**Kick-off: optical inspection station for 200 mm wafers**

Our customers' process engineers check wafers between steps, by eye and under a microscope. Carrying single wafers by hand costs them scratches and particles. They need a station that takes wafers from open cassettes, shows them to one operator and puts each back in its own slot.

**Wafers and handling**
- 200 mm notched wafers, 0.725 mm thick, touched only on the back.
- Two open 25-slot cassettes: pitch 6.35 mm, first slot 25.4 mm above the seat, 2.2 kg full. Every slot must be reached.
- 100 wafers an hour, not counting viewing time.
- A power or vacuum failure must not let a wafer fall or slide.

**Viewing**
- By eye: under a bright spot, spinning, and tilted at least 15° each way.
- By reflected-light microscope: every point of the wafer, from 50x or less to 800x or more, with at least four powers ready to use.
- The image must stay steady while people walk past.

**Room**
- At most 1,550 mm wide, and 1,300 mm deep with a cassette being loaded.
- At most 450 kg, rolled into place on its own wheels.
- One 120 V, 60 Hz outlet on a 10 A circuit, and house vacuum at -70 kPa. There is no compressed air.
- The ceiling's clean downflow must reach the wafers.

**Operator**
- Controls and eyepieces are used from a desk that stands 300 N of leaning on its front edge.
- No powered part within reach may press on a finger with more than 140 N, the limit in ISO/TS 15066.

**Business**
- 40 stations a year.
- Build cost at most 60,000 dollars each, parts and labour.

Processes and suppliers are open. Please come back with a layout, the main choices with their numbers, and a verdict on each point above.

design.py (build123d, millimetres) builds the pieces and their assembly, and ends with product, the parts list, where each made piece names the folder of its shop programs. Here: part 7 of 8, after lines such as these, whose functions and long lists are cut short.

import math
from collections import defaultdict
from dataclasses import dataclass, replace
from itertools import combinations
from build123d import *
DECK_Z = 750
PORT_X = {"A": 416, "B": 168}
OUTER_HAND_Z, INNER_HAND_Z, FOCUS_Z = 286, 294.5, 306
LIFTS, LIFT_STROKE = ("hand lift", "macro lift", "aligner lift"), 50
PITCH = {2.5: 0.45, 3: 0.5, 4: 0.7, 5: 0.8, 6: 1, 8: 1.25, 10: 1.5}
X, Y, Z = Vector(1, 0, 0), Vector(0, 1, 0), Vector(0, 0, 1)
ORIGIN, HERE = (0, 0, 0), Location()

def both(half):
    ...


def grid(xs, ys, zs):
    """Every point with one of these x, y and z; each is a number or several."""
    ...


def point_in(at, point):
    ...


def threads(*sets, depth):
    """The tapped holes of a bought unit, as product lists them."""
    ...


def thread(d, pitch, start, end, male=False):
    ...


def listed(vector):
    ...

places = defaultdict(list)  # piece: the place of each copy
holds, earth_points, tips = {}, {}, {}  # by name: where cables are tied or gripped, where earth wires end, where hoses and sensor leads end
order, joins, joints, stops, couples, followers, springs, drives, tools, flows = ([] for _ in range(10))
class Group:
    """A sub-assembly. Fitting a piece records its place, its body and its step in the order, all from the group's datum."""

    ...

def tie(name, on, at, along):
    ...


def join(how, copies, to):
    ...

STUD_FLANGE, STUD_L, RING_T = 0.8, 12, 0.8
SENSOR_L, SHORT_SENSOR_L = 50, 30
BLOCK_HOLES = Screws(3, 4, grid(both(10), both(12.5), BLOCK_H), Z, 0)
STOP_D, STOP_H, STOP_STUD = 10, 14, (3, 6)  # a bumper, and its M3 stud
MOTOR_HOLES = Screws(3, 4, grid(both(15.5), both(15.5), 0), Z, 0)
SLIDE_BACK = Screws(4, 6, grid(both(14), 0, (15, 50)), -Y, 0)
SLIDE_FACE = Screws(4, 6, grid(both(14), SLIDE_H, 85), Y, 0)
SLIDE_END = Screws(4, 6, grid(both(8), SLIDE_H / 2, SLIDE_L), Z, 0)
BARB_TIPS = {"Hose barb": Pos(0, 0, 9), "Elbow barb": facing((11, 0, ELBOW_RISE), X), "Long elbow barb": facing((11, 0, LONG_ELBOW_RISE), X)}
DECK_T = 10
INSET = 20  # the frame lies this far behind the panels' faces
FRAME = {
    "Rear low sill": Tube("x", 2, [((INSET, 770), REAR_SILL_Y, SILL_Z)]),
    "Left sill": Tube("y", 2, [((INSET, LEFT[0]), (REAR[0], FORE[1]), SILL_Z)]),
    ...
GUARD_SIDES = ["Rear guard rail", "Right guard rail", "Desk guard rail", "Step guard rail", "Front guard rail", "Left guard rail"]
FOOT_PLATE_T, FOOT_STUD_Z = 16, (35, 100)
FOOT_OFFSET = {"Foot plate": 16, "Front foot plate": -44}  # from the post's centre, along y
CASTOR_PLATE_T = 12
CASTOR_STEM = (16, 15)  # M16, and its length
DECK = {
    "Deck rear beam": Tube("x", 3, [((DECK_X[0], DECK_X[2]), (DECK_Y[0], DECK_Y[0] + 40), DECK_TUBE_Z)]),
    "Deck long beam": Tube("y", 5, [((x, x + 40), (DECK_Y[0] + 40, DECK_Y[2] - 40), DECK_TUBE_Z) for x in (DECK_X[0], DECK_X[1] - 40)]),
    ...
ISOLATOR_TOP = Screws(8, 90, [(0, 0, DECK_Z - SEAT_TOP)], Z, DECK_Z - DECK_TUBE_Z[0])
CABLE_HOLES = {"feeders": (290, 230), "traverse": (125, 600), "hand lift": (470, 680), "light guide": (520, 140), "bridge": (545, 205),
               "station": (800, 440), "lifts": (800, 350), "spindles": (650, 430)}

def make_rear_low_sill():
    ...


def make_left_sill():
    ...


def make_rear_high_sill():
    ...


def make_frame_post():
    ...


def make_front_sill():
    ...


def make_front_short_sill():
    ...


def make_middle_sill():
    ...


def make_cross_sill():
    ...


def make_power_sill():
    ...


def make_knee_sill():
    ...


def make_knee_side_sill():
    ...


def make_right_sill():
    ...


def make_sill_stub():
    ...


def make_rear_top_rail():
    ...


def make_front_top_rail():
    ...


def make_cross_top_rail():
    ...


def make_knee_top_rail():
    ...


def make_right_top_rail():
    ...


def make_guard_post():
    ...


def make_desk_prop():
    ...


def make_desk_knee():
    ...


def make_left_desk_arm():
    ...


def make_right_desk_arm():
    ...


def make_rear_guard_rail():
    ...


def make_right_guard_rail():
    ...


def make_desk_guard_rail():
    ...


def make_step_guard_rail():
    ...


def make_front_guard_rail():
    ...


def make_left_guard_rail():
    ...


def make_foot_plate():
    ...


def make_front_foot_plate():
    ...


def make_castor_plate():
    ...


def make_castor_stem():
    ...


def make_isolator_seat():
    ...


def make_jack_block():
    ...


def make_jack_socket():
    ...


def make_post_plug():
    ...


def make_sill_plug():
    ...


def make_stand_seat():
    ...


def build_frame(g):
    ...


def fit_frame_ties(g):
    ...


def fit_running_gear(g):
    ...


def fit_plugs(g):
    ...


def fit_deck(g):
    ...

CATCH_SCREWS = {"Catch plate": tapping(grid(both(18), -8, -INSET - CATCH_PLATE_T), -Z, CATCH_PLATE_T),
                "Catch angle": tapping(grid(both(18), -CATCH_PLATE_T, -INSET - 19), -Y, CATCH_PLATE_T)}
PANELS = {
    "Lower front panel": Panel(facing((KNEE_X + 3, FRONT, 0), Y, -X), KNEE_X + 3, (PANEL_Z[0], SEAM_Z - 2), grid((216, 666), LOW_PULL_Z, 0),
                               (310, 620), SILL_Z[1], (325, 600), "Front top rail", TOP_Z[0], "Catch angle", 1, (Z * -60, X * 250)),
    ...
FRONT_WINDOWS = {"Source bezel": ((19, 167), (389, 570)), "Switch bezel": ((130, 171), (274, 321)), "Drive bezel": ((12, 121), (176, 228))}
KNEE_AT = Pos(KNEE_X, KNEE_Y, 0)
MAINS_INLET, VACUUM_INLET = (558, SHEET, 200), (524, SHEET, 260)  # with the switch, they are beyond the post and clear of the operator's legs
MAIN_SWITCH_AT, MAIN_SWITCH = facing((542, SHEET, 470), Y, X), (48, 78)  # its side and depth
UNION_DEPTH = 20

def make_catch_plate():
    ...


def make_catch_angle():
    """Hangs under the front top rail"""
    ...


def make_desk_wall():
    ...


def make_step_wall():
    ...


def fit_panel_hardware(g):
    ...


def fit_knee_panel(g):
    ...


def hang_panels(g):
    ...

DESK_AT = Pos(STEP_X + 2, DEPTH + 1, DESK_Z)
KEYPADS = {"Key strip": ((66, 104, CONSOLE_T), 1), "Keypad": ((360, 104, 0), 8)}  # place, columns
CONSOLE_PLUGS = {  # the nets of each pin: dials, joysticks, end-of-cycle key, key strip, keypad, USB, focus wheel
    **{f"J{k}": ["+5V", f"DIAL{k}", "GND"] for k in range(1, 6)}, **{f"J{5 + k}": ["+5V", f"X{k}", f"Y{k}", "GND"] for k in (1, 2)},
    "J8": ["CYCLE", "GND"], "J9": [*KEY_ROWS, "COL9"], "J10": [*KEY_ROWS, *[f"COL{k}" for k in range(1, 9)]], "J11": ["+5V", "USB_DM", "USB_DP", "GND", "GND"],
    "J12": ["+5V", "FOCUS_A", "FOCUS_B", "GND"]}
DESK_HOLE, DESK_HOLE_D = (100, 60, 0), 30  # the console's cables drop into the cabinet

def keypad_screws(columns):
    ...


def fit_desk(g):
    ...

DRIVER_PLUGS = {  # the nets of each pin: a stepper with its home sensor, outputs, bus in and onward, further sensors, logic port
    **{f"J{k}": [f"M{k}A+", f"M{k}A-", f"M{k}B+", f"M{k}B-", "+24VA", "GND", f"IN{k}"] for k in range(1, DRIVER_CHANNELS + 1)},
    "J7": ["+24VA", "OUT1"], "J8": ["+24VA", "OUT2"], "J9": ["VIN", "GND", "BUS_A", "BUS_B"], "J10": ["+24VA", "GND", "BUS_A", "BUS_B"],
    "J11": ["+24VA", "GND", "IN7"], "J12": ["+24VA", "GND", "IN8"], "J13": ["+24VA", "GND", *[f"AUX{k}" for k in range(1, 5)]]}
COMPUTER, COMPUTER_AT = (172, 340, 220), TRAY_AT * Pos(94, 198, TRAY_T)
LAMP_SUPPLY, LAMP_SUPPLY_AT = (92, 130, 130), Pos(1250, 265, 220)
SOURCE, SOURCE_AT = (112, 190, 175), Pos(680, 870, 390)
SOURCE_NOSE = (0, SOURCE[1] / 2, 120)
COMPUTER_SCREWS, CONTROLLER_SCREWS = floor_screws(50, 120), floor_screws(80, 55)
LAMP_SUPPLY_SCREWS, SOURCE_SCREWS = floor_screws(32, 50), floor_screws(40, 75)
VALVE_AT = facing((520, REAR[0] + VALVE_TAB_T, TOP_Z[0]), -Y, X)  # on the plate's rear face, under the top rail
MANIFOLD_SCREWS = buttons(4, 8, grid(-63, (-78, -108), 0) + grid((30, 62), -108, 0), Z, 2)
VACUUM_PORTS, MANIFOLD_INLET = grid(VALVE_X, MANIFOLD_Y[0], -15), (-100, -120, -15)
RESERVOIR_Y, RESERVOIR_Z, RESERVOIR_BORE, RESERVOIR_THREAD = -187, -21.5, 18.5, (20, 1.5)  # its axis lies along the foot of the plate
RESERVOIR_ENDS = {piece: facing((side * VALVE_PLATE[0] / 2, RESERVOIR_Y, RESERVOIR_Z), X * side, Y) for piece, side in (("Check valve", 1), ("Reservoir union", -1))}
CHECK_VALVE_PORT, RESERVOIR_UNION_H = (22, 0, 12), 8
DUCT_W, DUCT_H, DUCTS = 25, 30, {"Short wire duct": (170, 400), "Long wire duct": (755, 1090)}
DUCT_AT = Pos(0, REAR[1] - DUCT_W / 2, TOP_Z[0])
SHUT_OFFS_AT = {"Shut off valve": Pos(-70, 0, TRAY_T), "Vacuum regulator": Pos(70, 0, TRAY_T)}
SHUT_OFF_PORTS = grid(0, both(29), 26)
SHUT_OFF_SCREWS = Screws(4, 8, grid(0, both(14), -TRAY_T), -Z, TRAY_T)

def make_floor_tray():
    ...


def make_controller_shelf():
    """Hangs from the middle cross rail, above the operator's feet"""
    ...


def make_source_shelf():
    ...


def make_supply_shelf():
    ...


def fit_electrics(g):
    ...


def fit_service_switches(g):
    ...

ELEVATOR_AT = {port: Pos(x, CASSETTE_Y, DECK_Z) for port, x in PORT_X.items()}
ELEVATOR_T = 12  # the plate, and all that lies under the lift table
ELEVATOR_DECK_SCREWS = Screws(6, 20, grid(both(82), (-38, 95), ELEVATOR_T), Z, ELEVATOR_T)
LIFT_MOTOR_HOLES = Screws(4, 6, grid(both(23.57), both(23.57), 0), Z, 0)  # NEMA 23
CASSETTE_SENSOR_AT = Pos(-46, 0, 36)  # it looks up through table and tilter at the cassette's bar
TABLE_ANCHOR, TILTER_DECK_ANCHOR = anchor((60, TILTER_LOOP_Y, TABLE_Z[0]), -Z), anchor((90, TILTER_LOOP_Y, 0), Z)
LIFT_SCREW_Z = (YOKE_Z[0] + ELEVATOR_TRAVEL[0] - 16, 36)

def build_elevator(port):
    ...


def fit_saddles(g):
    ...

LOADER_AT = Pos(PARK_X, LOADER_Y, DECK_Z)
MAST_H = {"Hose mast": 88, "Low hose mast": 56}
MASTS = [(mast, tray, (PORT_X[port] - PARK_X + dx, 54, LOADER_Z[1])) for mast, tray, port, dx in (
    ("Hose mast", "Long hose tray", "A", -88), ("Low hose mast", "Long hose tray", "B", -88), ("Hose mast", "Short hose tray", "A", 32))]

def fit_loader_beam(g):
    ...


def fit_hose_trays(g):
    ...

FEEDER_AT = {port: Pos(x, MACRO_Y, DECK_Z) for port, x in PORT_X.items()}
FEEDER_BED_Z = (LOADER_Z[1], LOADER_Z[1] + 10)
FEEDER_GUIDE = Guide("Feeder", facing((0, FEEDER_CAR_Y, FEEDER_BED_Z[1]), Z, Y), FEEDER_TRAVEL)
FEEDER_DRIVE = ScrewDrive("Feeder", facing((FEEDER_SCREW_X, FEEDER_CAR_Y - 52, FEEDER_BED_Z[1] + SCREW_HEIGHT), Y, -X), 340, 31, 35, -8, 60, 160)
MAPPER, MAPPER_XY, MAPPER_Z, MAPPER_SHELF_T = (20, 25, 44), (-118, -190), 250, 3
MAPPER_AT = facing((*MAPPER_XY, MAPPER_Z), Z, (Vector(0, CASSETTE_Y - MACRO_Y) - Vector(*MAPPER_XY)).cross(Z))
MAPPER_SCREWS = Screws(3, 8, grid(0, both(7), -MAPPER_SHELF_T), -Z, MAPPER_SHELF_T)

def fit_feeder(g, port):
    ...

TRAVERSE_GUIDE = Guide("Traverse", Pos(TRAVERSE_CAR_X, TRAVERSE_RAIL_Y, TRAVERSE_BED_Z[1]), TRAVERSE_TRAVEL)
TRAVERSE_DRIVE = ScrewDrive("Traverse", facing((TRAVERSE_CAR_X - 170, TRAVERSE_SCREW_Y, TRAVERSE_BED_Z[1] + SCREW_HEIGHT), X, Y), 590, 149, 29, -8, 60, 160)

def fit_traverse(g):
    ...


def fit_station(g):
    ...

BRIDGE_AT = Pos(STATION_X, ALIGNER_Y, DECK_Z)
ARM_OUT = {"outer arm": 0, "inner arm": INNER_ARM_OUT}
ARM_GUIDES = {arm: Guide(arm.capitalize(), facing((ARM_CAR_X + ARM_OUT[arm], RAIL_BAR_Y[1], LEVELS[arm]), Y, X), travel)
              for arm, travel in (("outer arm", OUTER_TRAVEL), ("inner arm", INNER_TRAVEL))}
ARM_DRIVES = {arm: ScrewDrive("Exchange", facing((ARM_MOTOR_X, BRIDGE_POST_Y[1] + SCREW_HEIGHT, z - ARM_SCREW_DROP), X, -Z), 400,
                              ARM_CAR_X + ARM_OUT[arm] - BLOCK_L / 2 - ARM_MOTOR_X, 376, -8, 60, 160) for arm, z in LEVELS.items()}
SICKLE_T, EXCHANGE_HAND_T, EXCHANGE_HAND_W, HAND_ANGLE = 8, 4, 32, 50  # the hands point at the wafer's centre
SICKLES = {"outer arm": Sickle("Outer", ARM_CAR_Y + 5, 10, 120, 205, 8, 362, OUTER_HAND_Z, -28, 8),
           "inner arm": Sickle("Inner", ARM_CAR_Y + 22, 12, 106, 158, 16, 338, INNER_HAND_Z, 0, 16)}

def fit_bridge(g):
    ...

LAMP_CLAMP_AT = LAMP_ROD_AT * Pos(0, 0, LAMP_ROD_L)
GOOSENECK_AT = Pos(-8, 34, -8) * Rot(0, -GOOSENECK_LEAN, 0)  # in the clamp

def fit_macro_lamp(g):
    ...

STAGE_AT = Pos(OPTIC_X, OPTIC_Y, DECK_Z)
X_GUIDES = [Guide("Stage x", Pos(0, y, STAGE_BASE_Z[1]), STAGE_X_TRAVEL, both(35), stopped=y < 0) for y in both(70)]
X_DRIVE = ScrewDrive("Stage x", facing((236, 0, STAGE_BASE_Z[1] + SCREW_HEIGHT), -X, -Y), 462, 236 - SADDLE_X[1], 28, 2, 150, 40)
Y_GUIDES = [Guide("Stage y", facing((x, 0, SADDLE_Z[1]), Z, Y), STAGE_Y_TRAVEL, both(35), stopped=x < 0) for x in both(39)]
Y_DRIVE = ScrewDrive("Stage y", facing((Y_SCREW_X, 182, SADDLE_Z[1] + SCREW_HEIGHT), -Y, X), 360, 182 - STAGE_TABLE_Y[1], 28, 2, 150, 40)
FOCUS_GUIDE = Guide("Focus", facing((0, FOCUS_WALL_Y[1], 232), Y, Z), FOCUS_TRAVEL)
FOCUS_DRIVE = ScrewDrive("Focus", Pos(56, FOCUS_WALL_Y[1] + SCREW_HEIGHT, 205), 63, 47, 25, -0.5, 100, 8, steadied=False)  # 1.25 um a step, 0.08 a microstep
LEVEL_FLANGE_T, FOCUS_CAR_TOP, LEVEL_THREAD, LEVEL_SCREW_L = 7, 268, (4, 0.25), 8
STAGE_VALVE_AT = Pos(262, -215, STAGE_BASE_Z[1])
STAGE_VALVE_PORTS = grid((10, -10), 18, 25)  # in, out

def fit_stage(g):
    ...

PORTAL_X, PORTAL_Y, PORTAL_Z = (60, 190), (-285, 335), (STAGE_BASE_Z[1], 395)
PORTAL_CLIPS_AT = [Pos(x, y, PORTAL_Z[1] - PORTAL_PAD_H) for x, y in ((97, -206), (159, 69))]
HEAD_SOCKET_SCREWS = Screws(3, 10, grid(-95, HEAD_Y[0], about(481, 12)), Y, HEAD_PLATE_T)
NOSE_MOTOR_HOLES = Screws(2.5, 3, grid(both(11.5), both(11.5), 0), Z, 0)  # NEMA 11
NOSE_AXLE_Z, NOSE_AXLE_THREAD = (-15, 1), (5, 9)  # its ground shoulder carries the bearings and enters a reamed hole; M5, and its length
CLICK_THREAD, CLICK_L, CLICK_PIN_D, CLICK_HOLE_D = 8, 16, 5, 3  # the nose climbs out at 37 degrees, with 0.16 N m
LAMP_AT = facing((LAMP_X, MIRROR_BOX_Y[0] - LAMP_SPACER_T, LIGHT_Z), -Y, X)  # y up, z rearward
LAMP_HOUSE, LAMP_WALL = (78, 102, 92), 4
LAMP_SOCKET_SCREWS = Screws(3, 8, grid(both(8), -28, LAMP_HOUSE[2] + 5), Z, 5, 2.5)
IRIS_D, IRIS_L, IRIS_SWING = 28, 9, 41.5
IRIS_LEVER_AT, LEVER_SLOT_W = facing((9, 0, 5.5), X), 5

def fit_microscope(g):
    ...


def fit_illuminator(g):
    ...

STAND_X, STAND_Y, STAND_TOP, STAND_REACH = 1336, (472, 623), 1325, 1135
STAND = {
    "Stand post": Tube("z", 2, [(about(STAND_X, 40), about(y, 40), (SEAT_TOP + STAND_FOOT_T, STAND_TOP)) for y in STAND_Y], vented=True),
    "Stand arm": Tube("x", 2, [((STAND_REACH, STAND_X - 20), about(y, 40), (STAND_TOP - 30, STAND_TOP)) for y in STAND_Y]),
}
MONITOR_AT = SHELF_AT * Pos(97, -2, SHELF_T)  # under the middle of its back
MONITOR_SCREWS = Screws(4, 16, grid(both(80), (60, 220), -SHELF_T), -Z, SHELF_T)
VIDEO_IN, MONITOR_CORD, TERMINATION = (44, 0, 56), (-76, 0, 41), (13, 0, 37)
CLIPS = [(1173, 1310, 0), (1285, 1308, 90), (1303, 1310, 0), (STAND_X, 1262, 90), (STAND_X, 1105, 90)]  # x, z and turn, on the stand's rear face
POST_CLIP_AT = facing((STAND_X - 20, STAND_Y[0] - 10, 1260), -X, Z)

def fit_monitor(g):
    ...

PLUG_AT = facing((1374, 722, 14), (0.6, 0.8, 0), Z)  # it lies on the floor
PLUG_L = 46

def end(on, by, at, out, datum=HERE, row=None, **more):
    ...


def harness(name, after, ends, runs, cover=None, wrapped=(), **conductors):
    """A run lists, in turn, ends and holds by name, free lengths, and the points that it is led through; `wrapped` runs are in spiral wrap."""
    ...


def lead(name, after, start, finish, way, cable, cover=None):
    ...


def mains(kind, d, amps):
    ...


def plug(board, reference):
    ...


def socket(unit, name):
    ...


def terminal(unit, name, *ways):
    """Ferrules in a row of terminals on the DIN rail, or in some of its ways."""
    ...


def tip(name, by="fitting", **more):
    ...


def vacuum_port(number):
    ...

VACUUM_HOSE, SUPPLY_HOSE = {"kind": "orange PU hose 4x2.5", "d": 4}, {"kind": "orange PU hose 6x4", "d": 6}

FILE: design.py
def signal_cables():
    def bus(kind, d, amps, nets):
        return {"kind": kind, "d": d, "cores": [[net, str(pin), str(pin), colour, amps if pin < 3 else 0.05]
                                                for pin, (net, colour) in enumerate(zip(nets, ("brown", "blue", "white", "black")), 1)]}

    board_bus = bus("grey 2x2x0.75 screened twisted pair cable", 7, 4, DRIVER_PLUGS["J9"])
    ends = {k: (socket("Motion controller", f"bus {k}"), plug(f"Driver board-{k}", "J9")) for k in (1, 2, 3)}
    sensor_bus = bus("2x2x0.14 twisted pair cable", 4, 0.1, DRIVER_PLUGS["J10"])
    mapper = {(port, way): end(f"Mapping sensor-{k}", "lead", (0, -MAPPER[1] / 2, z), -Y, at * MAPPER_AT)
              for k, (port, at) in enumerate(FEEDER_AT.items(), 1) for way, z in (("in", 20), ("out", 8))}
    return [
        harness("Loader bus cables", "Lamp supply-1", {f"{side} {k}": one for k in (1, 2) for side, one in zip(("port", "board"), ends[k])}, [
            ["port 1", 465, (770, 150, 280), (680, 300, 150), "bus sill"], ["port 2", 500, (800, 140, 270), (690, 300, 150), "bus sill"],
            ["bus sill", 700, (470, 330, 200), (415, 175, 550), "hank in", 890, (250, 130, 540), (255, 140, 340), (315, 150, 255), (378, 140, 340), (378, 126, 550), "hank out"],
            ["hank out", 505, (235, 180, 560), (215, 310, 330), "board 1"], ["hank out", 380, (240, 195, 580), (215, 310, 480), "board 2"]],
            cables=[{**board_bus, "from": f"port {k}", "to": f"board {k}"} for k in (1, 2)]),
        lead("Stage bus cable", "Monitor-1", *ends[3], [465, (950, 130, 380), "bus post", 225, "bus rail", 490, (1364, 400, 597), (1364, 550, 665),
                                                        "bus stand", 395, (1342, 590, 930), (1310, 575, 1020), (1262, 610, 1043)], board_bus),
        lead("Valve bus cable", "Long wire duct-1", plug("Driver board-2", "J10"), socket("Valve manifold", "bus"), [390, (220, 230, 510), (300, 90, 515)],
             bus("2x2x0.34 screened twisted pair cable", 5.5, 0.4, DRIVER_PLUGS["J10"])),
        lead("Mapping bus cable", "@feeder B", plug("Driver board-1", "J10") | {"fitted_in_place": True}, mapper["A", "in"],
             [385, (200, 250, 400), (180, 270, 540), "mapping rail", 610, (150, 270, 690), (270, 245, 700), (292, 243, DECK_Z), (290, 290, 950)], sensor_bus),
        lead("Mapping link cable", "@station", mapper["A", "out"], mapper["B", "in"], [175, (275, 320, 975), "mapping link", 220, (70, 315, 960)], sensor_bus),
        lead("Serial cable", "Lamp supply-1", socket("Computer", "serial"), socket("Motion controller", "serial"), [255], {"kind": "grey 3x0.14 screened cable", "d": 4.5, "amps": 0.02}),
        lead("Dimmer cable", "Lamp supply-1", socket("Motion controller", "dimmer"), socket("Lamp supply", "dimmer"), [200], {"kind": "3x0.25 cable", "d": 4, "amps": 0.02}),
        lead("Console cable", "@desk", plug("Console board-1", "J11"), socket("Computer", "console"),
             [135, "tray console", 260, listed(point_in(DESK_AT, DESK_HOLE)), (735, 720, 690), "console rail", 365, (710, 580, 420)],
             {"kind": "USB cable", "d": 4, "cores": [[net, str(pin), str(pin), colour, 0.1] for pin, (net, colour) in enumerate(zip(CONSOLE_PLUGS["J11"], ("red", "white", "green", "black")), 1)]}),
    ]


def supply_hoses():
    """Vacuum, from the union in the knee room through valve, regulator, check valve and reservoir to the manifold; the chuck's hose goes back the same way."""
    (valve_out, valve_in), (regulator_in, regulator_out) = (
        [end(f"{valve}-1", "fitting", port, Y * side, places[valve][0]) for port, side in zip(SHUT_OFF_PORTS, both(1))] for valve in SHUT_OFFS_AT)
    union = end("Bulkhead union-1", "fitting", (0, 0, -UNION_DEPTH), -Z, places["Bulkhead union"][0])
    reservoir = end("Reservoir union-1", "fitting", Z * RESERVOIR_UNION_H, Z, places["Reservoir union"][0])
    ends = {"regulator": regulator_out, "check valve": end("Check valve-1", "fitting", CHECK_VALVE_PORT, X, places["Check valve"][0]), "chuck port": vacuum_port(10),
            "stage valve": end("Stage valve-1", "fitting", STAGE_VALVE_PORTS[0], Y, STAGE_AT * STAGE_VALVE_AT, after="@stage")}
    duct = [listed(point_in(DUCT_AT, (x, 0, -DUCT_H / 2))) for x in DUCTS["Long wire duct"][::-1]]
    return [
        lead("Reservoir hose", "@valve plate", reservoir, end("Valve manifold-1", "fitting", MANIFOLD_INLET, -X, VALVE_AT), [125, (368, 72, 446)], SUPPLY_HOSE),
        lead("Inlet hose", "@knee panel", union, valve_in, [410, (1285, 565, 300), (1271, 555, 460), (1271, 510, 505)], SUPPLY_HOSE),
        lead("Regulator hose", "Long wire duct-1", valve_out, regulator_in, [235, (1271, 400, 315)], SUPPLY_HOSE),
        harness("Supply hoses", "Long wire duct-1", ends, [
            ["regulator", 230, (1285, 285, 570), "hose rail"],
            ["hose rail", 245, (1290, 135, 590), (1222, 118, 588), "hose duct", 467, *duct, "hose post"], ["hose post", 190, (648, 100, 555), "check valve"],
            ["hose post", 295, (620, 118, 530), (590, 95, 425), "chuck port"],
            ["hose rail", 110, (1303, 262, 580), "hose rail side", 355, (1310, 280, 655), (1325, 272, 720), (1330, 235, 850), "stage valve"]],
            cables=[{**SUPPLY_HOSE, "from": "regulator", "to": "check valve"}, {**VACUUM_HOSE, "from": "chuck port", "to": "stage valve"}])]


def lift_harness():
    """A motor and encoder cable from the controller to each lift, and the traverse hand's vacuum."""
    ends = {**{f"{lift} port": socket("Motion controller", lift) for lift in LIFTS}, **{lift: tip(lift, "lead") for lift in LIFTS}}
    return harness("Lift cables", "@station", {**ends, "hand port": vacuum_port(9), "hand": tip("hand")}, [
        ["hand port", 330, (556, 98, 438), (600, 130, 445), "lift rail"],
        *[[f"{lift} port", 500 + 10 * k, (1020, 240 + 15 * k, 500), (900, 170, 550), (730, 150, 575), "lift rail"] for k, lift in enumerate(LIFTS)],
        ["lift rail", 720, (640, 400, 580), (520, 640, 640), (*CABLE_HOLES["hand lift"], DECK_Z), "traverse deck"],
        ["traverse deck", 495, (190, 684, 760), (110, 684, 821), (190, 684, 883), "traverse carriage"],
        ["traverse carriage", 145, (315, 666, 900), "hand lift"],
        ["traverse carriage", 225, (325, 668, 890), (322, 620, 925), "hand"],
        ["lift rail", 512, (760, 310, 575), (*CABLE_HOLES["lifts"], DECK_Z), "lift post"],
        ["lift post", 185, (765, 345, 865), "macro cable", 130, "macro lift"],
        ["lift post", 220, (765, 375, 875), (742, 380, 850), "aligner lift"]], "ties",
        cables=[*[{"kind": "8x0.14 robot cable", "d": 4.5, "amps": 0.5, "from": f"{lift} port", "to": lift} for lift in LIFTS], {**VACUUM_HOSE, "from": "hand port", "to": "hand"}])


def vacuum_hoses():
    """Each blade, arm and spindle has a valve of its own on the manifold."""
    def hoses(name, after, ports, runs):
        return harness(name, after, {**{f"port {k}": vacuum_port(k) for k in ports}, **{user: tip(user) for user in ports.values()}}, runs, "ties",
                       cables=[{**VACUUM_HOSE, "from": f"port {k}", "to": user} for k, user in ports.items()])

    feeders = []
    for k, (port, (piece, _, foot), side, lengths) in enumerate(zip(PORT_X, MASTS, both(1), ((525, 150), (610, 135))), 1):
        mast, top = point_in(LOADER_AT, foot), MAST_H[piece]
        tie(f"mast {port}", f"{piece}-1", mast + (10 * side, 0, top / 2), Z)
        way = [listed(mast + step) for step in ((24 * side, 80, -60), (16 * side, 45, 6), (25 * side, 12, top), (8, 240, top + 6), (48, 280, top / 2 + 38), (88, 240, 70))]
        feeders.append(["feeder rail", lengths[0], (*CABLE_HOLES["feeders"], DECK_Z), *way[:2], f"mast {port}", lengths[1], way[2], f"Long hose tray-{k} tie 1", 81,
                        f"Long hose tray-{k} tie 2", 365, *way[3:], f"feeder {port}"])
    return [
        hoses("Feeder hoses", "@station", {1: "feeder B", 2: "feeder A"}, [["port 1", 245, (424, 95, 435), "feeder rail"], ["port 2", 250, (432, 95, 435), "feeder rail"], *feeders]),
        hoses("Arm hoses", "@exchange bridge", {3: "outer arm", 4: "inner arm"}, [
            ["port 3", 265, (468, 95, 435), (476, 135, 480), "arm rail"], ["port 4", 265, (483, 95, 435), (488, 135, 480), "arm rail"],
            ["arm rail", 305, (525, 152, DECK_Z), (570, 122, 803), "arm hoses"],
            ["arm hoses", 256, "inner loop", 255, (950, 114, 800), (975, 111, 836), (950, 108, 872), "inner carriage", 217, (858, 109, 910), "inner arm"],
            ["arm hoses", 185, (700, 85, 812), (730, 55, 845), "sheaves", 290, (774, 55, 934), (843, 55, 934), (900, 54, 975), "outer loop",
             290, (760, 53, 1025), (690, 53, 1065), "outer arm"]]),
        hoses("Spindle hoses", "@station", {5: "aligner spin", 6: "turn arm", 7: "macro spin", 8: "rear seat"}, [
            *[[f"port {k}", 335, (545, 100, 438), (600, 135, 480), (660, 140, 575), "spindle rail"] for k in (5, 6, 7, 8)],
            ["spindle rail", 435, (648, 280, 603), (650, 400, 655), (*CABLE_HOLES["spindles"], DECK_Z), "turn post"],
            ["turn post", 215, (640, 430, 880), (600, 430, 935), "turn arm"],
            ["turn post", 250, (640, 436, 875), (590, 440, 950), "rear seat"],
            ["turn post", 280, (640, 400, 875), (590, 325, 915), "aligner spin"],
            ["turn post", 280, (640, 460, 875), (590, 535, 915), "macro spin"]])]


def sickle_hose(arm, lengths):
    sickle, at = SICKLES[arm], BRIDGE_AT * Pos(ARM_OUT[arm], 0, 0)
    edge, way = sickle.edge(1), [lengths[0]]
    for k, length in enumerate(lengths[1:], 1):
        share = k / len(lengths)
        tie(f"{arm} tie {k}", f"{sickle.name} sickle-1", point_in(at, edge @ share + Vector(3, 0, sickle.z + SICKLE_T / 2)), edge % share)
        way += [f"{arm} tie {k}", length]
    return lead(f"{sickle.name} hand hose", "@exchange bridge", tip(f"{arm} root"), tip(f"{arm} hanger"), way, VACUUM_HOSE)

def cords():
    holds["gland"] = {"by": "Cable gland-1", "at": listed(point_in(KNEE_AT, MAINS_INLET) + Y * 12), "along": listed(-Y)}
    holds["clip"] = {"by": "Cable clip-2", "at": [CLIPS[1][0], STAND_Y[0] - 22.5, CLIPS[1][1]], "along": listed(-Z)}
    holds["post clip"] = {"by": "Cable clip-6", "at": listed(point_in(POST_CLIP_AT, (0, 0, 2.5))), "along": listed(-Z)}
    for name, z in (("high", 1000), ("low", 720)):
        tie(f"guard post {name}", "Guard post-3", (1336, 390, z), -Z)
        tie(f"stand post {name}", "Stand post-1", (1324, STAND_Y[0] - 22, z + 60), -Z)
    switch_load, switch_line = (end("Main switch-1", "ferrule", (0, side * MAIN_SWITCH[0] / 2, 14 - MAIN_SWITCH[1]), Y * side, KNEE_AT * MAIN_SWITCH_AT, X, pitch=9) for side in both(1))
    return [
        lead("Mains cord", "Mains plug-1", end("Mains plug-1", "mould", (0, 0, PLUG_L), Z, PLUG_AT), switch_line,
             [1135, (1422, 845, 4), (1435, 930, 4), (1412, 1057, 4), (1364, 1135, 4), (1309, 1143, 4), (1255, 1114, 4), (1255, 1030, 4), (1325, 880, 4),
              (1338, 770, 60), (1338, 735, 175), "gland", 295, (1335, 590, 260)], mains("3x1.5 mains cable", 8, 7)),
        lead("Mains feed", "Mains plug-1", switch_load, terminal("Terminal block", "inlet top"),
             [205, (1300, 565, 580), "switch knee", 262, "mains knee", 255, "mains rail", 420, (540, 700, 520), "inlet tie", 72], mains("3x1.5 mains cable", 8, 7)),
        lead("Monitor cord", "Monitor-1", end("Monitor socket panel-1", "mould", Vector(*MONITOR_CORD) - Y * 6, -Y, MONITOR_AT), terminal("Terminal block", "feed top"),
             [460, (1156, 418, 1349), (1172, 420, 1309), (1223, 420, 1250), (1296, 410, 1150), "guard post high", 284, "guard post low", 515, (1290, 400, 652),
              (1220, 470, 630), (1100, 550, 625), "cord knee", 270, "cord rail", 460, (510, 660, 520), "monitor tie", 71], mains("3x1 mains cable", 6.5, 0.3)),
        lead("Video cable", "Monitor-1", end("Monitor socket panel-1", "BNC", Vector(*VIDEO_IN) - Y * 13, -Y, MONITOR_AT),
             end("Computer-1", "BNC", (40, -COMPUTER[1] / 2, 170), -Y, COMPUTER_AT),
             [135, (1280, 385, 1365), "clip", 72, (1296, 450, 1285), "post clip", 205, (1312, 450, 1150), "stand post high", 284, "stand post low", 530, (1318, 440, 662), (1270, 470, 652), (1120, 580, 648), "video knee",
              625, (860, 585, 648), (770, 520, 600), (750, 545, 480), (726, 570, 320)], {"kind": "grey coax", "d": 3, "amps": 0.02}),
        lead("Head cable", "@illuminator", end("Head socket-1", "mould", (-30, -92, 481), X, STAGE_AT), end("Portal socket-1", "mould", (PORTAL_X[1] + 9, -185, 343), -Y, STAGE_AT),
             [480, (1058, 243, 1229), (1121, 222, 1252), (1184, 190, 1259), (1245, 148, 1235), (1266, 120, 1197), (1255, 100, 1152), (1246, 104, 1112)],
             {"kind": "12x0.5 cable", "d": 11, "amps": 0.7}),
        lead("Lamp cable", "@illuminator", end("Lamp socket-1", "lead", (0, -34, LAMP_HOUSE[2] - 22), -Y, STAGE_AT * LAMP_AT, X, pitch=2.5),
             end("Lamp supply-1", "ferrule", (0, 0, LAMP_SUPPLY[2] + 12), Z, LAMP_SUPPLY_AT, X, pitch=8),
             [355, (1325, 190, 1085), (1345, 215, 930), "lamp cable", 225, (1325, 245, 720), (1310, 250, 655), "lamp rail", 270],
             {"kind": "2x1.5 silicone cable", "d": 6.5, "cores": [["LAMP+", "1", "1", "brown", 8.3], ["LAMP-", "2", "2", "blue", 8.3]]}),
        lead("Light guide", "@macro lamp", end("Gooseneck-1", "lead", (0, 0, -24), -Z, BRIDGE_AT * LAMP_CLAMP_AT * GOOSENECK_AT),
             end("Fibre light source-1", "ferrule", Vector(*SOURCE_NOSE) + Y * 24, Y, SOURCE_AT),
             [1030, (598, 78, 1240), (570, 88, 1170), (542, 92, 1037), (534, 105, 900), (*CABLE_HOLES["light guide"], DECK_Z), (530, 190, 620), "guide rail",
              445, (735, 680, 500), "source shelf", 385, (757, 960, 425), (745, 1025, 440), (715, 1066, 465), (688, 1050, 505)], {"kind": "fibre", "d": 3}, "grey conduit 10"),
        sickle_hose("outer arm", (105, 120, 120, 100)),
        sickle_hose("inner arm", (88, 100, 100, 85)),
    ]


# ---------------------------------------------------------------- The whole machine

def build_machine():
    g = Group("machine")
    build_frame(g)
    fit_plugs(g)
    fit_frame_ties(g)
    fit_running_gear(g)
    fit_panel_hardware(g)
    fit_saddles(g)
    fit_electrics(g)
    fit_deck(g)
    fit_loader_beam(g)
    fit_traverse(g)
    for port in PORT_X:
        fit_feeder(g, port)
    g.tie_mount("mapping link", "Feeder bed-2", point_in(FEEDER_AT["B"], (20, -245, FEEDER_BED_Z[0])), -Z, -X, rise=7)
    fit_hose_trays(g)
    fit_station(g)
    fit_stage(g)
    fit_bridge(g)
    fit_macro_lamp(g)
    fit_service_switches(g)
    for port, at in ELEVATOR_AT.items():
        g.tie_mount(f"port {port}", "Deck plate-1", (PORT_X[port] - 20, 685, DECK_Z - DECK_T), -Z, Y, rise=10)
        g.tie_saddle(f"deck loop {port}", TILTER_DECK_ANCHOR.moved(at), X, rise=7)
        g.mount(build_elevator(port), Z, 750)
        g.fasten(ELEVATOR_DECK_SCREWS.moved(at))
    join("rests", g.put("Wafer", STAGE_AT * Pos(0, 0, FOCUS_Z), [Z * 2, X * -45, Z * 150], body="chuck turn"), "Wafer chuck-1")
    fit_microscope(g)
    fit_illuminator(g)
    fit_monitor(g)
    join("glue", g.put("Cable clip", [STAGE_AT * at for at in PORTAL_CLIPS_AT], Z, 10), "Portal-1")
    fit_knee_panel(g)
    g.put("Mains plug", PLUG_AT, Y, 100)
    fit_desk(g)
    hang_panels(g)
    order.extend(g.steps)


def copies(piece, shape):
    return [at * shape for at in places[piece]]


# ---------------------------------------------------------------- Parts list

IVORY, BLACK, GREY, YELLOW_ZINC, MOTOR_BLACK = "#dedac4 paint", "#1b1c1f anodised", "#3c3d42 hard anodised", "#c9b04e zinc", "#1b1c1f paint"
STEEL, SHEET_STEEL, ALUMINIUM, SHEET_ALUMINIUM = "mild steel S235", "steel DC01", "aluminium 6061-T6", "aluminium 5052-H32"
TOOLING_PLATE, CAST_IRON, STAINLESS, BRASS, ACETAL = "aluminium tooling plate", "cast iron GJL-300", "stainless steel 303", "brass C360", "acetal (POM)"
ALLOY_STEEL = "alloy steel 42CrMo4"  # as sold, 30 HRC
STANDARDS = {"Cap screw": "ISO4762", "Button screw": "ISO7380", "Set screw": "ISO4026", "Hex screw": "ISO4017", "Tapping screw": "TAPPING"}


def made(material, finish, *names, folder=None):
    return {name: {"folder": folder or name.lower().replace(" ", "_"), "material": material, "finish": finish} for name in names}


def tapped(material, finish, name, *holes):
    return {name: {**made(material, finish, name)[name], "threads": list(holes)}}


def bought(name, finish, material, grams, holes=None):
    return {"bought": name, "finish": finish, "material": material, "grams": grams, **({"threads": holes} if holes else {})}


def sensor_part(name, d, pitch, length, grams):
    return bought(name, "chrome", "brass", grams, [thread(d, pitch, (0, 0, -1), (0, 0, 3 - length), male=True)])


def guide_parts(*guides):
    name = "miniature profile rail guide, size 15, with sealed block and rail cut to length"
    return {**{f"{guide.name} rail": bought(name, "steel", "steel", round(1.06 * guide.length)) for guide in guides},
            "Guide block": bought(name, "steel", "steel", 59, threads(BLOCK_HOLES, depth=5))}


def drive_parts(screw_drive, kind, step=1.8):
    journal = ", end journal 5 x 7" * screw_drive.steadied
    name = f"NEMA 17 stepper motor 24 V 1.5 A, {step} degree, with {kind} 8 x {abs(screw_drive.lead)}, {screw_drive.length} long{journal}, and flange nut"
    return {f"{screw_drive.name} motor": bought(name, MOTOR_BLACK, "steel", 230, threads(MOTOR_HOLES, depth=5)),
            f"{screw_drive.name} screw": bought(name, "steel", "steel", round(0.35 * screw_drive.length)),
            f"{screw_drive.name} nut": bought(name, *(("steel", "steel") if kind == "ball screw" else ("brass", "bronze")), 22)}


def parts_list():
    foot, castor, slide = "levelling foot M16 x 65, pad 90", "heavy-duty swivel castor 75 with stem M16 x 15, 250 kg", "electric slide actuator, stroke 50, 24 V 10 W servo, encoder, self-locking lead screw"
    spin, tilt = "NEMA 17 stepper motor 24 V 1 A, 0.15 N m, with index output", "NEMA 17 stepper motor 24 V 1.5 A with 10:1 planetary gearbox and index output"
    lift, nose = "NEMA 23 stepper motor 24 V 2 A with brake", "NEMA 11 stepper motor 24 V 0.7 A, 0.07 N m"
    ball_screw, valve = f"ball screw 12 x 4, {LIFT_SCREW_Z[1] - LIFT_SCREW_Z[0]} long, with machined end and flange nut", "vacuum solenoid valve 3/2, 24 V 4 W"
    binocular, monitor = "binocular tube with ring dovetail 30, for 23.2 mm eyepieces", "9 inch video monitor 120 V 30 W"
    plunger, holder = "spring plunger M8 x 16 with thread lock and hardened round-nosed pin, 3 N", "ceramic lamp holder GY6.35 with bracket and reflector"
    isolator = "lockable two-pole rotary main switch 16 A with detents, terminal shroud and earth terminal"
    geared = "flat NEMA 17 stepper motor 24 V 1 A with 30:1 strain wave gearbox, 0.9 N m, and index output"
    insert, iris = "knurled vane damper hinge 16 x 17, 2 N m at 30 degrees a second both ways", "iris diaphragm 28, opening 1 to 12, with friction ring"
    return {
        **made(STEEL, IVORY, *FRAME, *GUARD_SIDES, *DECK, *STAND, "Jack block", "Jack socket", "Isolator seat", "Stand seat", "Stand foot", "Monitor shelf",
               "Floor tray", "Source shelf", "Supply shelf", "Controller shelf", "Shut off plate", "Valve plate tab"),
        **{k: v for plate, y in FOOT_OFFSET.items() for k, v in tapped(STEEL, IVORY, plate, thread(16, 2, (0, y, -FOOT_PLATE_T), (0, y, 0))).items()},
        **tapped(STEEL, IVORY, "Castor plate", thread(CASTOR_STEM[0], 2, ORIGIN, Z * CASTOR_PLATE_T)),
        **tapped(ALUMINIUM, BLACK, "Elevator plate", thread(12, 1, *grid(CASSETTE_SENSOR_AT.position.X, CASSETTE_SENSOR_AT.position.Y, (0, ELEVATOR_T)))),
        **tapped(ALUMINIUM, "aluminium", "Vacuum reservoir", *[thread(*RESERVOIR_THREAD, at.position, point_in(at, Z * -12)) for at in RESERVOIR_ENDS.values()]),
        **made(SHEET_STEEL, IVORY, *PANELS, "Panel hook", "Knee panel", "Desk wall", "Step wall", "Hatch", "Desk tray", "Desk top", "Desk cheek",
               "Board plate", "Microscope cover", "Head plate"),
        **made(SHEET_STEEL, "zinc steel", "Power plate", "Switch bracket"),
        **made(SHEET_STEEL, YELLOW_ZINC, "Valve plate", "Panel keeper", *CATCH_SCREWS),
        **made(SHEET_ALUMINIUM, GREY, "Console plate", "Macro panel", "Blade strip", "Outer hand strip", "Inner hand strip"),
        **made(SHEET_ALUMINIUM, BLACK, "Loader cover", "Feeder guard", "Mapper shelf", "Long hose tray", "Short hose tray", "Turn arm strip", "Lamp hood"),
        **made(SHEET_ALUMINIUM, "aluminium", "Lamp shield"),
        **made("PEEK", "black plastic", "Lamp spacer"),
        **made("ABS", "#141414 paint", "Arm rest"),
        **made("ABS", "#e4e4de plastic", *FRONT_WINDOWS),
        **made("PA12", "black plastic", "Gear cover"),
        **made("acrylic", "clear", "Card holder"),
        **made("FR4", "green", "Driver board", "Switch board", "Console board"),
        **made(ALUMINIUM, BLACK, "Deck plate", "Motor bracket", "Spindle housing", "Tall pillar", "Short pillar", "Thrust housing", "Elevator yoke",
               "Screw steady", "Chuck housing", "Sensor pillar", "Home post", "Cube cell", "Tube socket",
               "Lift table", "Tilter cheek", "Handle bar", "Loader leg", "Loader beam", *MAST_H, "Feeder bed", "Feeder carriage",
               "Traverse bed", "Traverse carriage", "Station base", "Lift post", "Turn post", "Aligner bracket", "Tilt motor plate", "Tilt cradle",
               "Turn arm", "Bridge base", "Bridge foot", "Bridge motor post", "Bridge end post", "Bridge beam", "Outer carriage",
               "Inner carriage", "Outer hanger", "Inner hanger", "Gooseneck clamp", "Stage pad", "Stage saddle",
               "Stage table", "Focus wall", "Focus carriage", "Optics bench", "Relay holder", "Relay tube", "Nosepiece carrier", "Port base",
               "Illuminator tube", "Lamp house", "Lamp lid"),
        **made(ALUMINIUM, GREY, "Cassette plate", "Post foot", "Left post foot", "Feeder blade", "Traverse hand", "Spindle head", "Wafer chuck", "Outer sickle", "Inner sickle",
               "Outer hand", "Inner hand"),
        **made(ALUMINIUM, "#1a1e2e anodised", "Bridge top", "Edge lamp holder", "Lamp rod block"),
        **made(ALUMINIUM, IVORY, "Microscope head", "Prism housing", "Mirror box", "Port collar"),
        **made(ALUMINIUM, "aluminium", "Upper rail bar", folder="rail_bar"),
        **made(ALUMINIUM, BLACK, "Lower rail bar", folder="rail_bar"),
        **made(TOOLING_PLATE, "aluminium", "Stage base"),
        **made(CAST_IRON, IVORY, "Portal"),
        **made(ALLOY_STEEL, "#c4c2ba nickel", "Spindle", "Turn spindle", "Chuck spindle"),
        **made(STAINLESS, "stainless steel", "Pulley spacer", "Lamp rod", "Camera mount"),
        **made(STAINLESS, "chrome", "Tilter post"),
        **made("hardened shaft steel", "steel", "Guide rod"),
        **made("stainless steel 304", "stainless steel", "Tilter spring"),
        **made(BRASS, "chrome", "Nosepiece"),
        **made(BRASS, "brass", "Nosepiece pinion", "Seal sleeve", "Seal collar"),
        **made(ACETAL, "black plastic", "Cassette button", "Stop sleeve", "Cassette locator", "Outer knob", "Inner knob", "Left post saddle", "Right post saddle"),
        **made(ACETAL, "white plastic", "Hose sheave"),
        **made("PEEK", "white plastic", "Front seat pad", folder="seat_pad"),
        **made("PEEK", "#b9a58c plastic", "Rear seat pad", folder="seat_pad"),

        **{piece: {"bought": f"{STANDARDS[kind]} {size}"} for piece in places for kind, _, size in [piece.rpartition(" ")] if kind in STANDARDS},
        "Lock nut M8": {"bought": "ISO7040 M8"},
        "Sensor nut M8": {"bought": "ISO4035 M8x1"},
        "Earth nut": bought("hex nut M5 with captive toothed lock washer", "zinc steel", "steel", 1.3, [thread(5, PITCH[5], ORIGIN, (0, 0, 4.6))]),
        "Nut M10": {"bought": "ISO4032 M10"},
        "Nut M16": {"bought": "ISO4032 M16"},
        "Datum pin": {"bought": "ISO2338 3x10"},
        "Spring pin": {"bought": "ISO2338 3x16"},
        "Standoff": {"bought": "STANDOFF M3x8"},
        "O ring": {"bought": "ORING 6x1.5"},
        "Large O ring": {"bought": "ORING 16x1.5"},
        "Cable gland": {"bought": "GLAND M16"},
        **{f"Bearing {size} {side}": {"bought": f"BEARING {size}"} for size in (608, 626, 685) for side in ("inner", "outer")},

        **guide_parts(FEEDER_GUIDE, TRAVERSE_GUIDE, *ARM_GUIDES.values(), X_GUIDES[0], Y_GUIDES[0], FOCUS_GUIDE),
        **{k: v for d in (FEEDER_DRIVE, TRAVERSE_DRIVE, ARM_DRIVES["outer arm"]) for k, v in drive_parts(d, "lead screw").items()},
        **drive_parts(FOCUS_DRIVE, "ground lead screw", 0.9),
        **{k: v for d in (X_DRIVE, Y_DRIVE) for k, v in drive_parts(d, "ball screw").items()},
        "Ball bushing": bought("flanged linear ball bushing 16 x 28 x 70", "steel", "steel", 190),
        "Bumper": bought("polyurethane bumper 10 x 14 on a steel stud M3 x 6", "black plastic", "polyurethane", 2,
                         [thread(STOP_STUD[0], PITCH[STOP_STUD[0]], ORIGIN, Z * -STOP_STUD[1], male=True)]),
        "Lift slide body": bought(slide, "aluminium", "aluminium", 260, threads(SLIDE_BACK, depth=7)),
        "Lift slide table": bought(slide, "aluminium", "aluminium", 170, threads(SLIDE_FACE, SLIDE_END, depth=7)),
        "Spindle motor": bought(spin, MOTOR_BLACK, "steel", 140, threads(MOTOR_HOLES, depth=5)),
        "Spindle motor shaft": bought(spin, "steel", "steel", 5),
        "Geared motor": bought(geared, MOTOR_BLACK, "steel", 290, threads(MOTOR_HOLES, depth=5)),
        "Geared motor shaft": bought(geared, "steel", "steel", 5),
        "Tilt motor": bought(tilt, MOTOR_BLACK, "steel", 480, threads(MOTOR_HOLES, depth=5)),
        "Tilt motor shaft": bought(tilt, "steel", "steel", 16),
        "Elevator motor": bought(lift, MOTOR_BLACK, "steel", 1150, threads(LIFT_MOTOR_HOLES, depth=7)),
        "Elevator motor shaft": bought(lift, "steel", "steel", 17),
        "Nosepiece motor": bought(nose, MOTOR_BLACK, "steel", 100, threads(NOSE_MOTOR_HOLES, depth=4)),
        "Nosepiece motor shaft": bought(nose, "steel", "steel", 6),
        "Elevator screw": bought(ball_screw, "steel", "steel", 300, [thread(8, 1.25, Z * LIFT_SCREW_Z[1], (0, 0, 23), male=True)]),
        "Elevator nut": bought(ball_screw, "steel", "steel", 110),
        "Motor pulley": bought("timing pulley 3M, 20 teeth, bore 8, clamp hub with wrap-spring slip clutch, 0.055 N m one way and 0.024 the other", "aluminium", "aluminium", 22),
        "Screw pulley": bought("timing pulley 3M, 40 teeth, D-bore 8", "aluminium", "aluminium", 35),
        "Elevator belt": bought("timing belt 225-3M-9", "black rubber", "rubber", 5),
        "Coupling": bought("clamp coupling 16 x 20, bores 5 and 8", "aluminium", "aluminium", 9),
        **{piece: bought(f"{kind} M5 with sealing ring, for 4 mm hose", "brass", "brass", grams, [thread(5, 0.8, ORIGIN, (0, 0, -4), male=True)])
           for piece, kind, grams in zip(BARB_TIPS, ("barb fitting", "swivel elbow barb fitting", "extended swivel elbow barb fitting"), (2, 4, 11))},
        "Wave spring": {**bought("bearing preload wave spring washer 21.5 x 17 x 0.3, free height 2.8, 60 N at 1.6", "blackened steel", "spring steel", 0.3), "flexible": True},
        "Circlip": {**bought("circlip 8 x 0.8, DIN 471", "blackened steel", "spring steel", 0.2), "flexible": True},
        "Levelling screw": bought("fine-pitch set screw M4 x 0.25 x 8, flat point", "stainless steel", "stainless steel", 0.6,
                                  [thread(*LEVEL_THREAD, ORIGIN, Z * -LEVEL_SCREW_L, male=True)]),
        "Click stop body": bought(plunger, "blackened steel", "steel", 4, [thread(CLICK_THREAD, PITCH[CLICK_THREAD], Z * CLICK_L, ORIGIN, male=True)]),
        "Click stop pin": bought(plunger, "steel", "steel", 1),
        "Nosepiece axle": bought("precision shoulder screw 6 h6 x 16, M5", "steel", "steel", 7,
                                 [thread(5, PITCH[5], Z * NOSE_AXLE_Z[1], Z * (NOSE_AXLE_Z[1] + NOSE_AXLE_THREAD[1]), male=True)]),
        "Index magnet": {"bought": "MAGNET 4x2"},
        "Spring post": bought("spring anchor post M4", "stainless steel", "stainless steel", 7, [thread(4, 0.7, ORIGIN, (0, 0, -7), male=True)]),
        "Hinge barrel": bought(insert, "blackened steel", "steel", 20),
        "Hinge shaft": bought(insert, "steel", "steel", 7),

        "Levelling foot": bought(foot, "black plastic", "PA6", 180),
        "Levelling stud": bought(foot, "zinc steel", "steel", 130, [thread(16, 2, Z * FOOT_STUD_Z[1], Z * FOOT_STUD_Z[0], male=True)]),
        "Castor stem": bought(castor, "zinc steel", "steel", 70, [thread(CASTOR_STEM[0], 2, Z * CASTOR_STEM[1], ORIGIN, male=True)]),
        "Castor fork": bought(castor, "zinc steel", "steel", 420),
        "Castor wheel": bought(castor, "black plastic", "PA6", 120),
        "Isolator": bought("bonded vibration isolator 124 x 42 x 22, 60 kg", "#b9b6a4 paint", "steel", 420, threads(ISOLATOR_TOP, depth=14)),
        "Pull": bought("snap-in recessed pull 74 x 39", "#f0e8cc plastic", "ABS", 14),
        "Magnet catch": bought("snap-in ferrite magnet catch 26 x 14, 40 N", "#c9c5b4 plastic", "PA6", 18),
        "Edge trim": bought("clip-on edge trim 10.5 x 6.5 with steel clip core, 530 long", "black plastic", "PVC", 40),
        "Post plug": bought("ribbed tube plug 20 x 20", "#dedac4 plastic", "LDPE", 2),
        "Sill plug": bought("ribbed tube plug 40 x 30", "#dedac4 plastic", "LDPE", 6),
        "Tie mount": bought("self-adhesive cable tie mount 19 x 19", "white plastic", "PA6", 1),
        "Tie saddle": bought("screw-on cable tie saddle 14 x 9.5, for M3", "white plastic", "PA6", 1),
        "Cable clip": bought("self-adhesive cable clip 3", "grey plastic", "PA6", 1),
        **{piece: bought(f"self-adhesive slotted wire duct 25 x 30 x {b - a}", "grey plastic", "PVC", (b - a) // 5) for piece, (a, b) in DUCTS.items()},
        "Desk grommet": bought("rubber grommet, bore 25, for a 30 hole", "black rubber", "rubber EPDM", 3),
        "Lamp grommet": bought("silicone grommet, bore 7, for an 11 hole", "black rubber", "silicone", 1),
        "Earth stud": bought("weld stud M5 x 12, ISO 13918", "copper", "mild steel S235", 2, [thread(5, 0.8, (0, 0, STUD_L), (0, 0, STUD_FLANGE), male=True)]),
        "Panel boss": bought("spot-weld standoff M5 x 19 on a tab 16 x 34", "copper", "mild steel S235", 13, [thread(5, PITCH[5], Z * -INSET, Z * (11 - INSET))]),
        "Bulkhead union": bought("push-in bulkhead union for 6 mm hose", "chrome", "brass", 30, [thread(16, 1.5, ORIGIN, (0, 0, -UNION_DEPTH), male=True)]),
        "Shut off valve": bought("plate-mounted shut-off valve for 6 mm hose", "brass", "brass", 260, threads(SHUT_OFF_SCREWS, depth=8)),
        "Vacuum regulator": bought("vacuum regulator 0 to -100 kPa with gauge, for 6 mm hose", "brass", "brass", 320, threads(SHUT_OFF_SCREWS, depth=8)),
        **{piece: bought(f"push-in {kind} M20 x 1.5 with sealing ring, for 6 mm hose", "chrome", "brass", grams, [thread(*RESERVOIR_THREAD, ORIGIN, Z * -9, male=True)])
           for piece, kind, grams in zip(RESERVOIR_ENDS, ("elbow check valve", "stud union"), (70, 40))},
        "Gland nut": bought("lock nut M16 x 1.5", "chrome", "brass", 5, [thread(16, 1.5, ORIGIN, (0, 0, 4))]),

        "Joystick": bought("two-axis panel joystick 5 V", "black plastic", "ABS", 60),
        "Potentiometer": bought("potentiometer 10k, 6 mm knurled shaft", "zinc steel", "steel", 10, [thread(7, 0.75, (0, 0, 6), ORIGIN, male=True)]),
        "Potentiometer nut": bought("panel nut M7 x 0.75", "zinc steel", "steel", 1, [thread(7, 0.75, ORIGIN, (0, 0, 2))]),
        "Dial knob": bought("push-on stepped knob 22", "#77746a plastic", "ABS", 4),
        "Focus encoder": bought("optical rotary encoder 5 V, 128 lines, 6 mm knurled shaft", "black plastic", "PBT", 14, [thread(7, 0.75, (0, 0, 6), ORIGIN, male=True)]),
        "Focus wheel": bought("push-on spinner knob 56", "black plastic", "ABS", 30),
        "Lamp knob": bought("push-on knob 16", "black plastic", "ABS", 3),
        **{piece: bought(f"matrix keypad 4 x {columns}", "#d8d4c6 plastic", "ABS", 25 * columns, threads(keypad_screws(columns), depth=6))
           for piece, (_, columns) in KEYPADS.items()},
        "Red key": bought("square push button 16 mm, 24 V", "#c8282a plastic", "PC", 10, [thread(16, 1, ORIGIN, (0, 0, -12), male=True)]),
        "Emergency off button": bought("emergency stop button 16 mm, twist release, 2 NC", "#c8282a plastic", "PC", 25, [thread(16, 1, ORIGIN, (0, 0, -12), male=True)]),
        "Switch nut": bought("panel nut M16 x 1", "black plastic", "PA6", 1, [thread(16, 1, ORIGIN, (0, 0, 3))]),
        "Service switch": bought("board-mount toggle switch 24 V", "steel", "steel", 4),
        "Computer": bought("industrial computer 120 V 150 W", "#8c8a80 paint", "steel", 7000, threads(COMPUTER_SCREWS, depth=7)),
        "Motion controller": bought("19-axis motion controller 24 V 20 W with three servo outputs and three bus ports, each fused at 4 A", YELLOW_ZINC, "steel", 4500, threads(CONTROLLER_SCREWS, depth=7)),
        "Lamp supply": bought("dimmable lamp supply 120 V to 12 V 100 W", YELLOW_ZINC, "steel", 2200, threads(LAMP_SUPPLY_SCREWS, depth=7)),
        "Fibre light source": bought("halogen fibre light source 120 V 150 W", "#c9cacc paint", "steel", 3200, threads(SOURCE_SCREWS, depth=7)),
        "Valve manifold": bought("manifold of 10 latching 3/2 solenoid valves 24 V with vacuum switches and RS-485 node", "aluminium", "aluminium", 1350, threads(MANIFOLD_SCREWS, depth=8)),
        "DIN rail": bought("DIN rail 35 x 7.5 x 360", "zinc steel", "steel", 125),
        "Main switch": bought(isolator, "#d8b820 plastic", "PA6", 150),
        "Main switch handle": bought(isolator, "#c8282a plastic", "PA6", 20),
        "Mains plug": bought("moulded mains plug NEMA 5-15P", "black plastic", "PVC", 45),
        "Breaker": bought("two-pole circuit breaker 10 A, rail clip", "light grey plastic", "PA6", 220),
        "Contactor": bought("contactor 12 A with holding contact, coil 24 V, rail clip", "dark grey plastic", "PA6", 330),
        "Control supply": bought("power supply 120 V to 24 V 15 W, class II, rail clip", "light grey plastic", "PC", 110),
        "Power supply": bought("power supply 120 V to 24 V 480 W, rail clip", "aluminium", "aluminium", 1300),
        "Terminal block": bought("18-way terminal block with earth, rail clip", "grey plastic", "PA6", 150),
        "Stage valve": bought(valve, "aluminium", "aluminium", 150),
        "Stage valve coil": bought(valve, "black plastic", "PA6", 120),
        "Portal socket": bought("15-way cable connector in a surface housing", "black plastic", "PA6", 45),
        "Head socket": bought("15-way cable connector in an angled housing", "black plastic", "PA6", 55, threads(HEAD_SOCKET_SCREWS, depth=8)),
        "Junction box": bought("sensor junction box 50 x 32 x 30", "#dedac4 plastic", "ABS", 35),

        "Elevator home sensor": sensor_part("inductive proximity sensor M8, 24 V PNP, 3 mm on all metals", 8, 1, SENSOR_L, 18),
        "Slide home sensor": sensor_part("short inductive proximity sensor M8, 24 V PNP, 2 mm on all metals", 8, 1, SHORT_SENSOR_L, 11),
        "Tilter sensor": sensor_part("short inductive proximity sensor M8, 24 V PNP, 2 mm on all metals, hysteresis 0.1", 8, 1, SHORT_SENSOR_L, 11),
        "Nosepiece sensor": bought("flat Hall sensor 8 x 8 x 23, 24 V PNP", "black plastic", "PBT", 4),
        "Cassette sensor": sensor_part("laser diffuse sensor M12, 24 V PNP, background suppressed beyond 315 mm", 12, 1, SENSOR_L, 28),
        "Mapping sensor": bought("laser distance sensor 200 to 600 mm, spot 0.5, class 1, 24 V, RS-485 in and out", "black plastic", "aluminium", 40, threads(MAPPER_SCREWS, depth=7)),
        "Sensor nut M12": bought("lock nut M12 x 1", "chrome", "brass", 4, [thread(12, 1, ORIGIN, (0, 0, 4))]),
        "Edge lamp": bought("collimated LED lamp 48 mm, 24 V 1 W", "#1f8a48 paint", "aluminium", 70, [thread(12, 1, (0, 0, 12), ORIGIN, male=True)]),
        "Line sensor": bought("CCD line sensor 32 mm, 24 V", "black plastic", "aluminium", 60),
        "Gooseneck": bought("gooseneck fibre light guide 14 x 400", "stainless steel", "stainless steel", 260),
        "Objective": bought("plan objective M25, parfocal 60", "chrome", "brass", 130, [thread(25, 0.75, (0, 0, 4), ORIGIN, male=True)]),  # five powers from 2.5x to 100x, all with one outside
        "Splitter cube": bought("beam splitter cube 25", "clear", "glass", 39),
        "Tube lens": bought("achromat 24, f 200", "clear", "glass", 9),
        "Camera lens": bought("achromat 24, f 50", "clear", "glass", 9),
        "Image field lens": bought("achromat 30, f 175", "clear", "glass", 14),
        "Relay lens": bought("achromat 30, f 140", "clear", "glass", 14),
        "Field lens": bought("achromat 30, f 60", "clear", "glass", 14),
        "Collector lens": bought("condenser lens 30, f 40", "clear", "glass", 14),
        "Rod mirror": bought("diamond-turned 45 degree rod mirror 30 with locating flat", "chrome", "aluminium", 42),
        "Heat filter": bought("heat-absorbing glass 30 x 4, toughened", "clear", "glass", 7),
        "Iris": bought(iris, "blackened steel", "steel", 9),
        "Iris ring": bought(iris, "black paint", "aluminium", 7, [thread(4, PITCH[4], *grid((IRIS_D / 2 - 0.2, IRIS_LEVER_AT.position.X), 0, IRIS_LEVER_AT.position.Z))]),
        "Eyepiece prism": bought("45 degree deviating prism 20, isosceles, silvered base", "clear", "glass", 41),
        "Binocular neck": bought(binocular, "black paint", "aluminium", 500),
        "Binocular prism cases": bought(binocular, IVORY, "aluminium", 300),
        "Eyepiece": bought("wide-field eyepiece 10x, barrel 23.2", "black paint", "aluminium", 90),
        "Thumb screw": bought("knurled thumb screw M4 x 20", "chrome", "brass", 7, [thread(4, 0.7, (0, 0, 20), ORIGIN, male=True)]),
        "Lamp socket": bought(holder, "white paint", "ceramic", 35, threads(LAMP_SOCKET_SCREWS, depth=7)),
        "Lamp reflector": bought(holder, "chrome", "aluminium", 9),
        "Halogen bulb": bought("halogen bulb 12 V 100 W GY6.35", "clear", "glass", 3),
        "Monitor": bought(monitor, IVORY, "steel", 3800, threads(MONITOR_SCREWS, depth=10)),
        "Picture tube": bought(monitor, "#2c3230 plastic", "glass", 1600),
        "Monitor socket panel": bought(monitor, "zinc steel", "steel", 90),
        "Wafer": {**bought("silicon wafer 200 x 0.725", "#5a6070 paint", "silicon", 53), "prop": True},
    }


if __name__ == "__main__":
    build_machine()
    assembly = Compound(children=[
        *copies("Rear low sill", make_rear_low_sill()),  # Rear low sill
        *copies("Left sill", make_left_sill()),  # Left sill
        *copies("Rear high sill", make_rear_high_sill()),  # Rear high sill
        *copies("Frame post", make_frame_post()),  # Frame post
        *copies("Front sill", make_front_sill()),  # Front sill
        *copies("Front short sill", make_front_short_sill()),  # Front short sill
        *copies("Middle sill", make_middle_sill()),  # Middle sill

        *copies("Cross sill", make_cross_sill()),  # Cross sill
        *copies("Power sill", make_power_sill()),  # Power sill
        *copies("Knee sill", make_knee_sill()),  # Knee sill
        *copies("Knee side sill", make_knee_side_sill()),  # Knee side sill
        *copies("Right sill", make_right_sill()),  # Right sill
        *copies("Sill stub", make_sill_stub()),  # Sill stub
        *copies("Rear top rail", make_rear_top_rail()),  # Rear top rail
        *copies("Front top rail", make_front_top_rail()),  # Front top rail
        *copies("Cross top rail", make_cross_top_rail()),  # Cross top rail
        *copies("Knee top rail", make_knee_top_rail()),  # Knee top rail
        *copies("Right top rail", make_right_top_rail()),  # Right top rail
        *copies("Guard post", make_guard_post()),  # Guard post
        *copies("Desk prop", make_desk_prop()),  # Desk prop
        *copies("Desk knee", make_desk_knee()),  # Desk knee
        *copies("Left desk arm", make_left_desk_arm()),  # Left desk arm
        *copies("Right desk arm", make_right_desk_arm()),  # Right desk arm
        *copies("Rear guard rail", make_rear_guard_rail()),  # Rear guard rail
        *copies("Right guard rail", make_right_guard_rail()),  # Right guard rail
        *copies("Desk guard rail", make_desk_guard_rail()),  # Desk guard rail
        *copies("Step guard rail", make_step_guard_rail()),  # Step guard rail
        *copies("Front guard rail", make_front_guard_rail()),  # Front guard rail
        *copies("Left guard rail", make_left_guard_rail()),  # Left guard rail
        *copies("Foot plate", make_foot_plate()),  # Foot plate
        *copies("Front foot plate", make_front_foot_plate()),  # Front foot plate
        *copies("Castor plate", make_castor_plate()),  # Castor plate
        *copies("Castor stem", make_castor_stem()),  # Castor stem
        *copies("Isolator seat", make_isolator_seat()),  # Isolator seat
        *copies("Jack block", make_jack_block()),  # Jack block
        *copies("Jack socket", make_jack_socket()),  # Jack socket
        *copies("Post plug", make_post_plug()),  # Post plug
        *copies("Sill plug", make_sill_plug()),  # Sill plug
        *copies("Stand seat", make_stand_seat()),  # Stand seat
        *copies("Catch plate", make_catch_plate()),  # Catch plate
        *copies("Catch angle", make_catch_angle()),  # Catch angle
        *copies("Desk wall", make_desk_wall()),  # Desk wall
        *copies("Step wall", make_step_wall()),  # Step wall
        *copies("Floor tray", make_floor_tray()),  # Floor tray
        *copies("Controller shelf", make_controller_shelf()),  # Controller shelf
        *copies("Source shelf", make_source_shelf()),  # Source shelf
        *copies("Supply shelf", make_supply_shelf()),  # Supply shelf
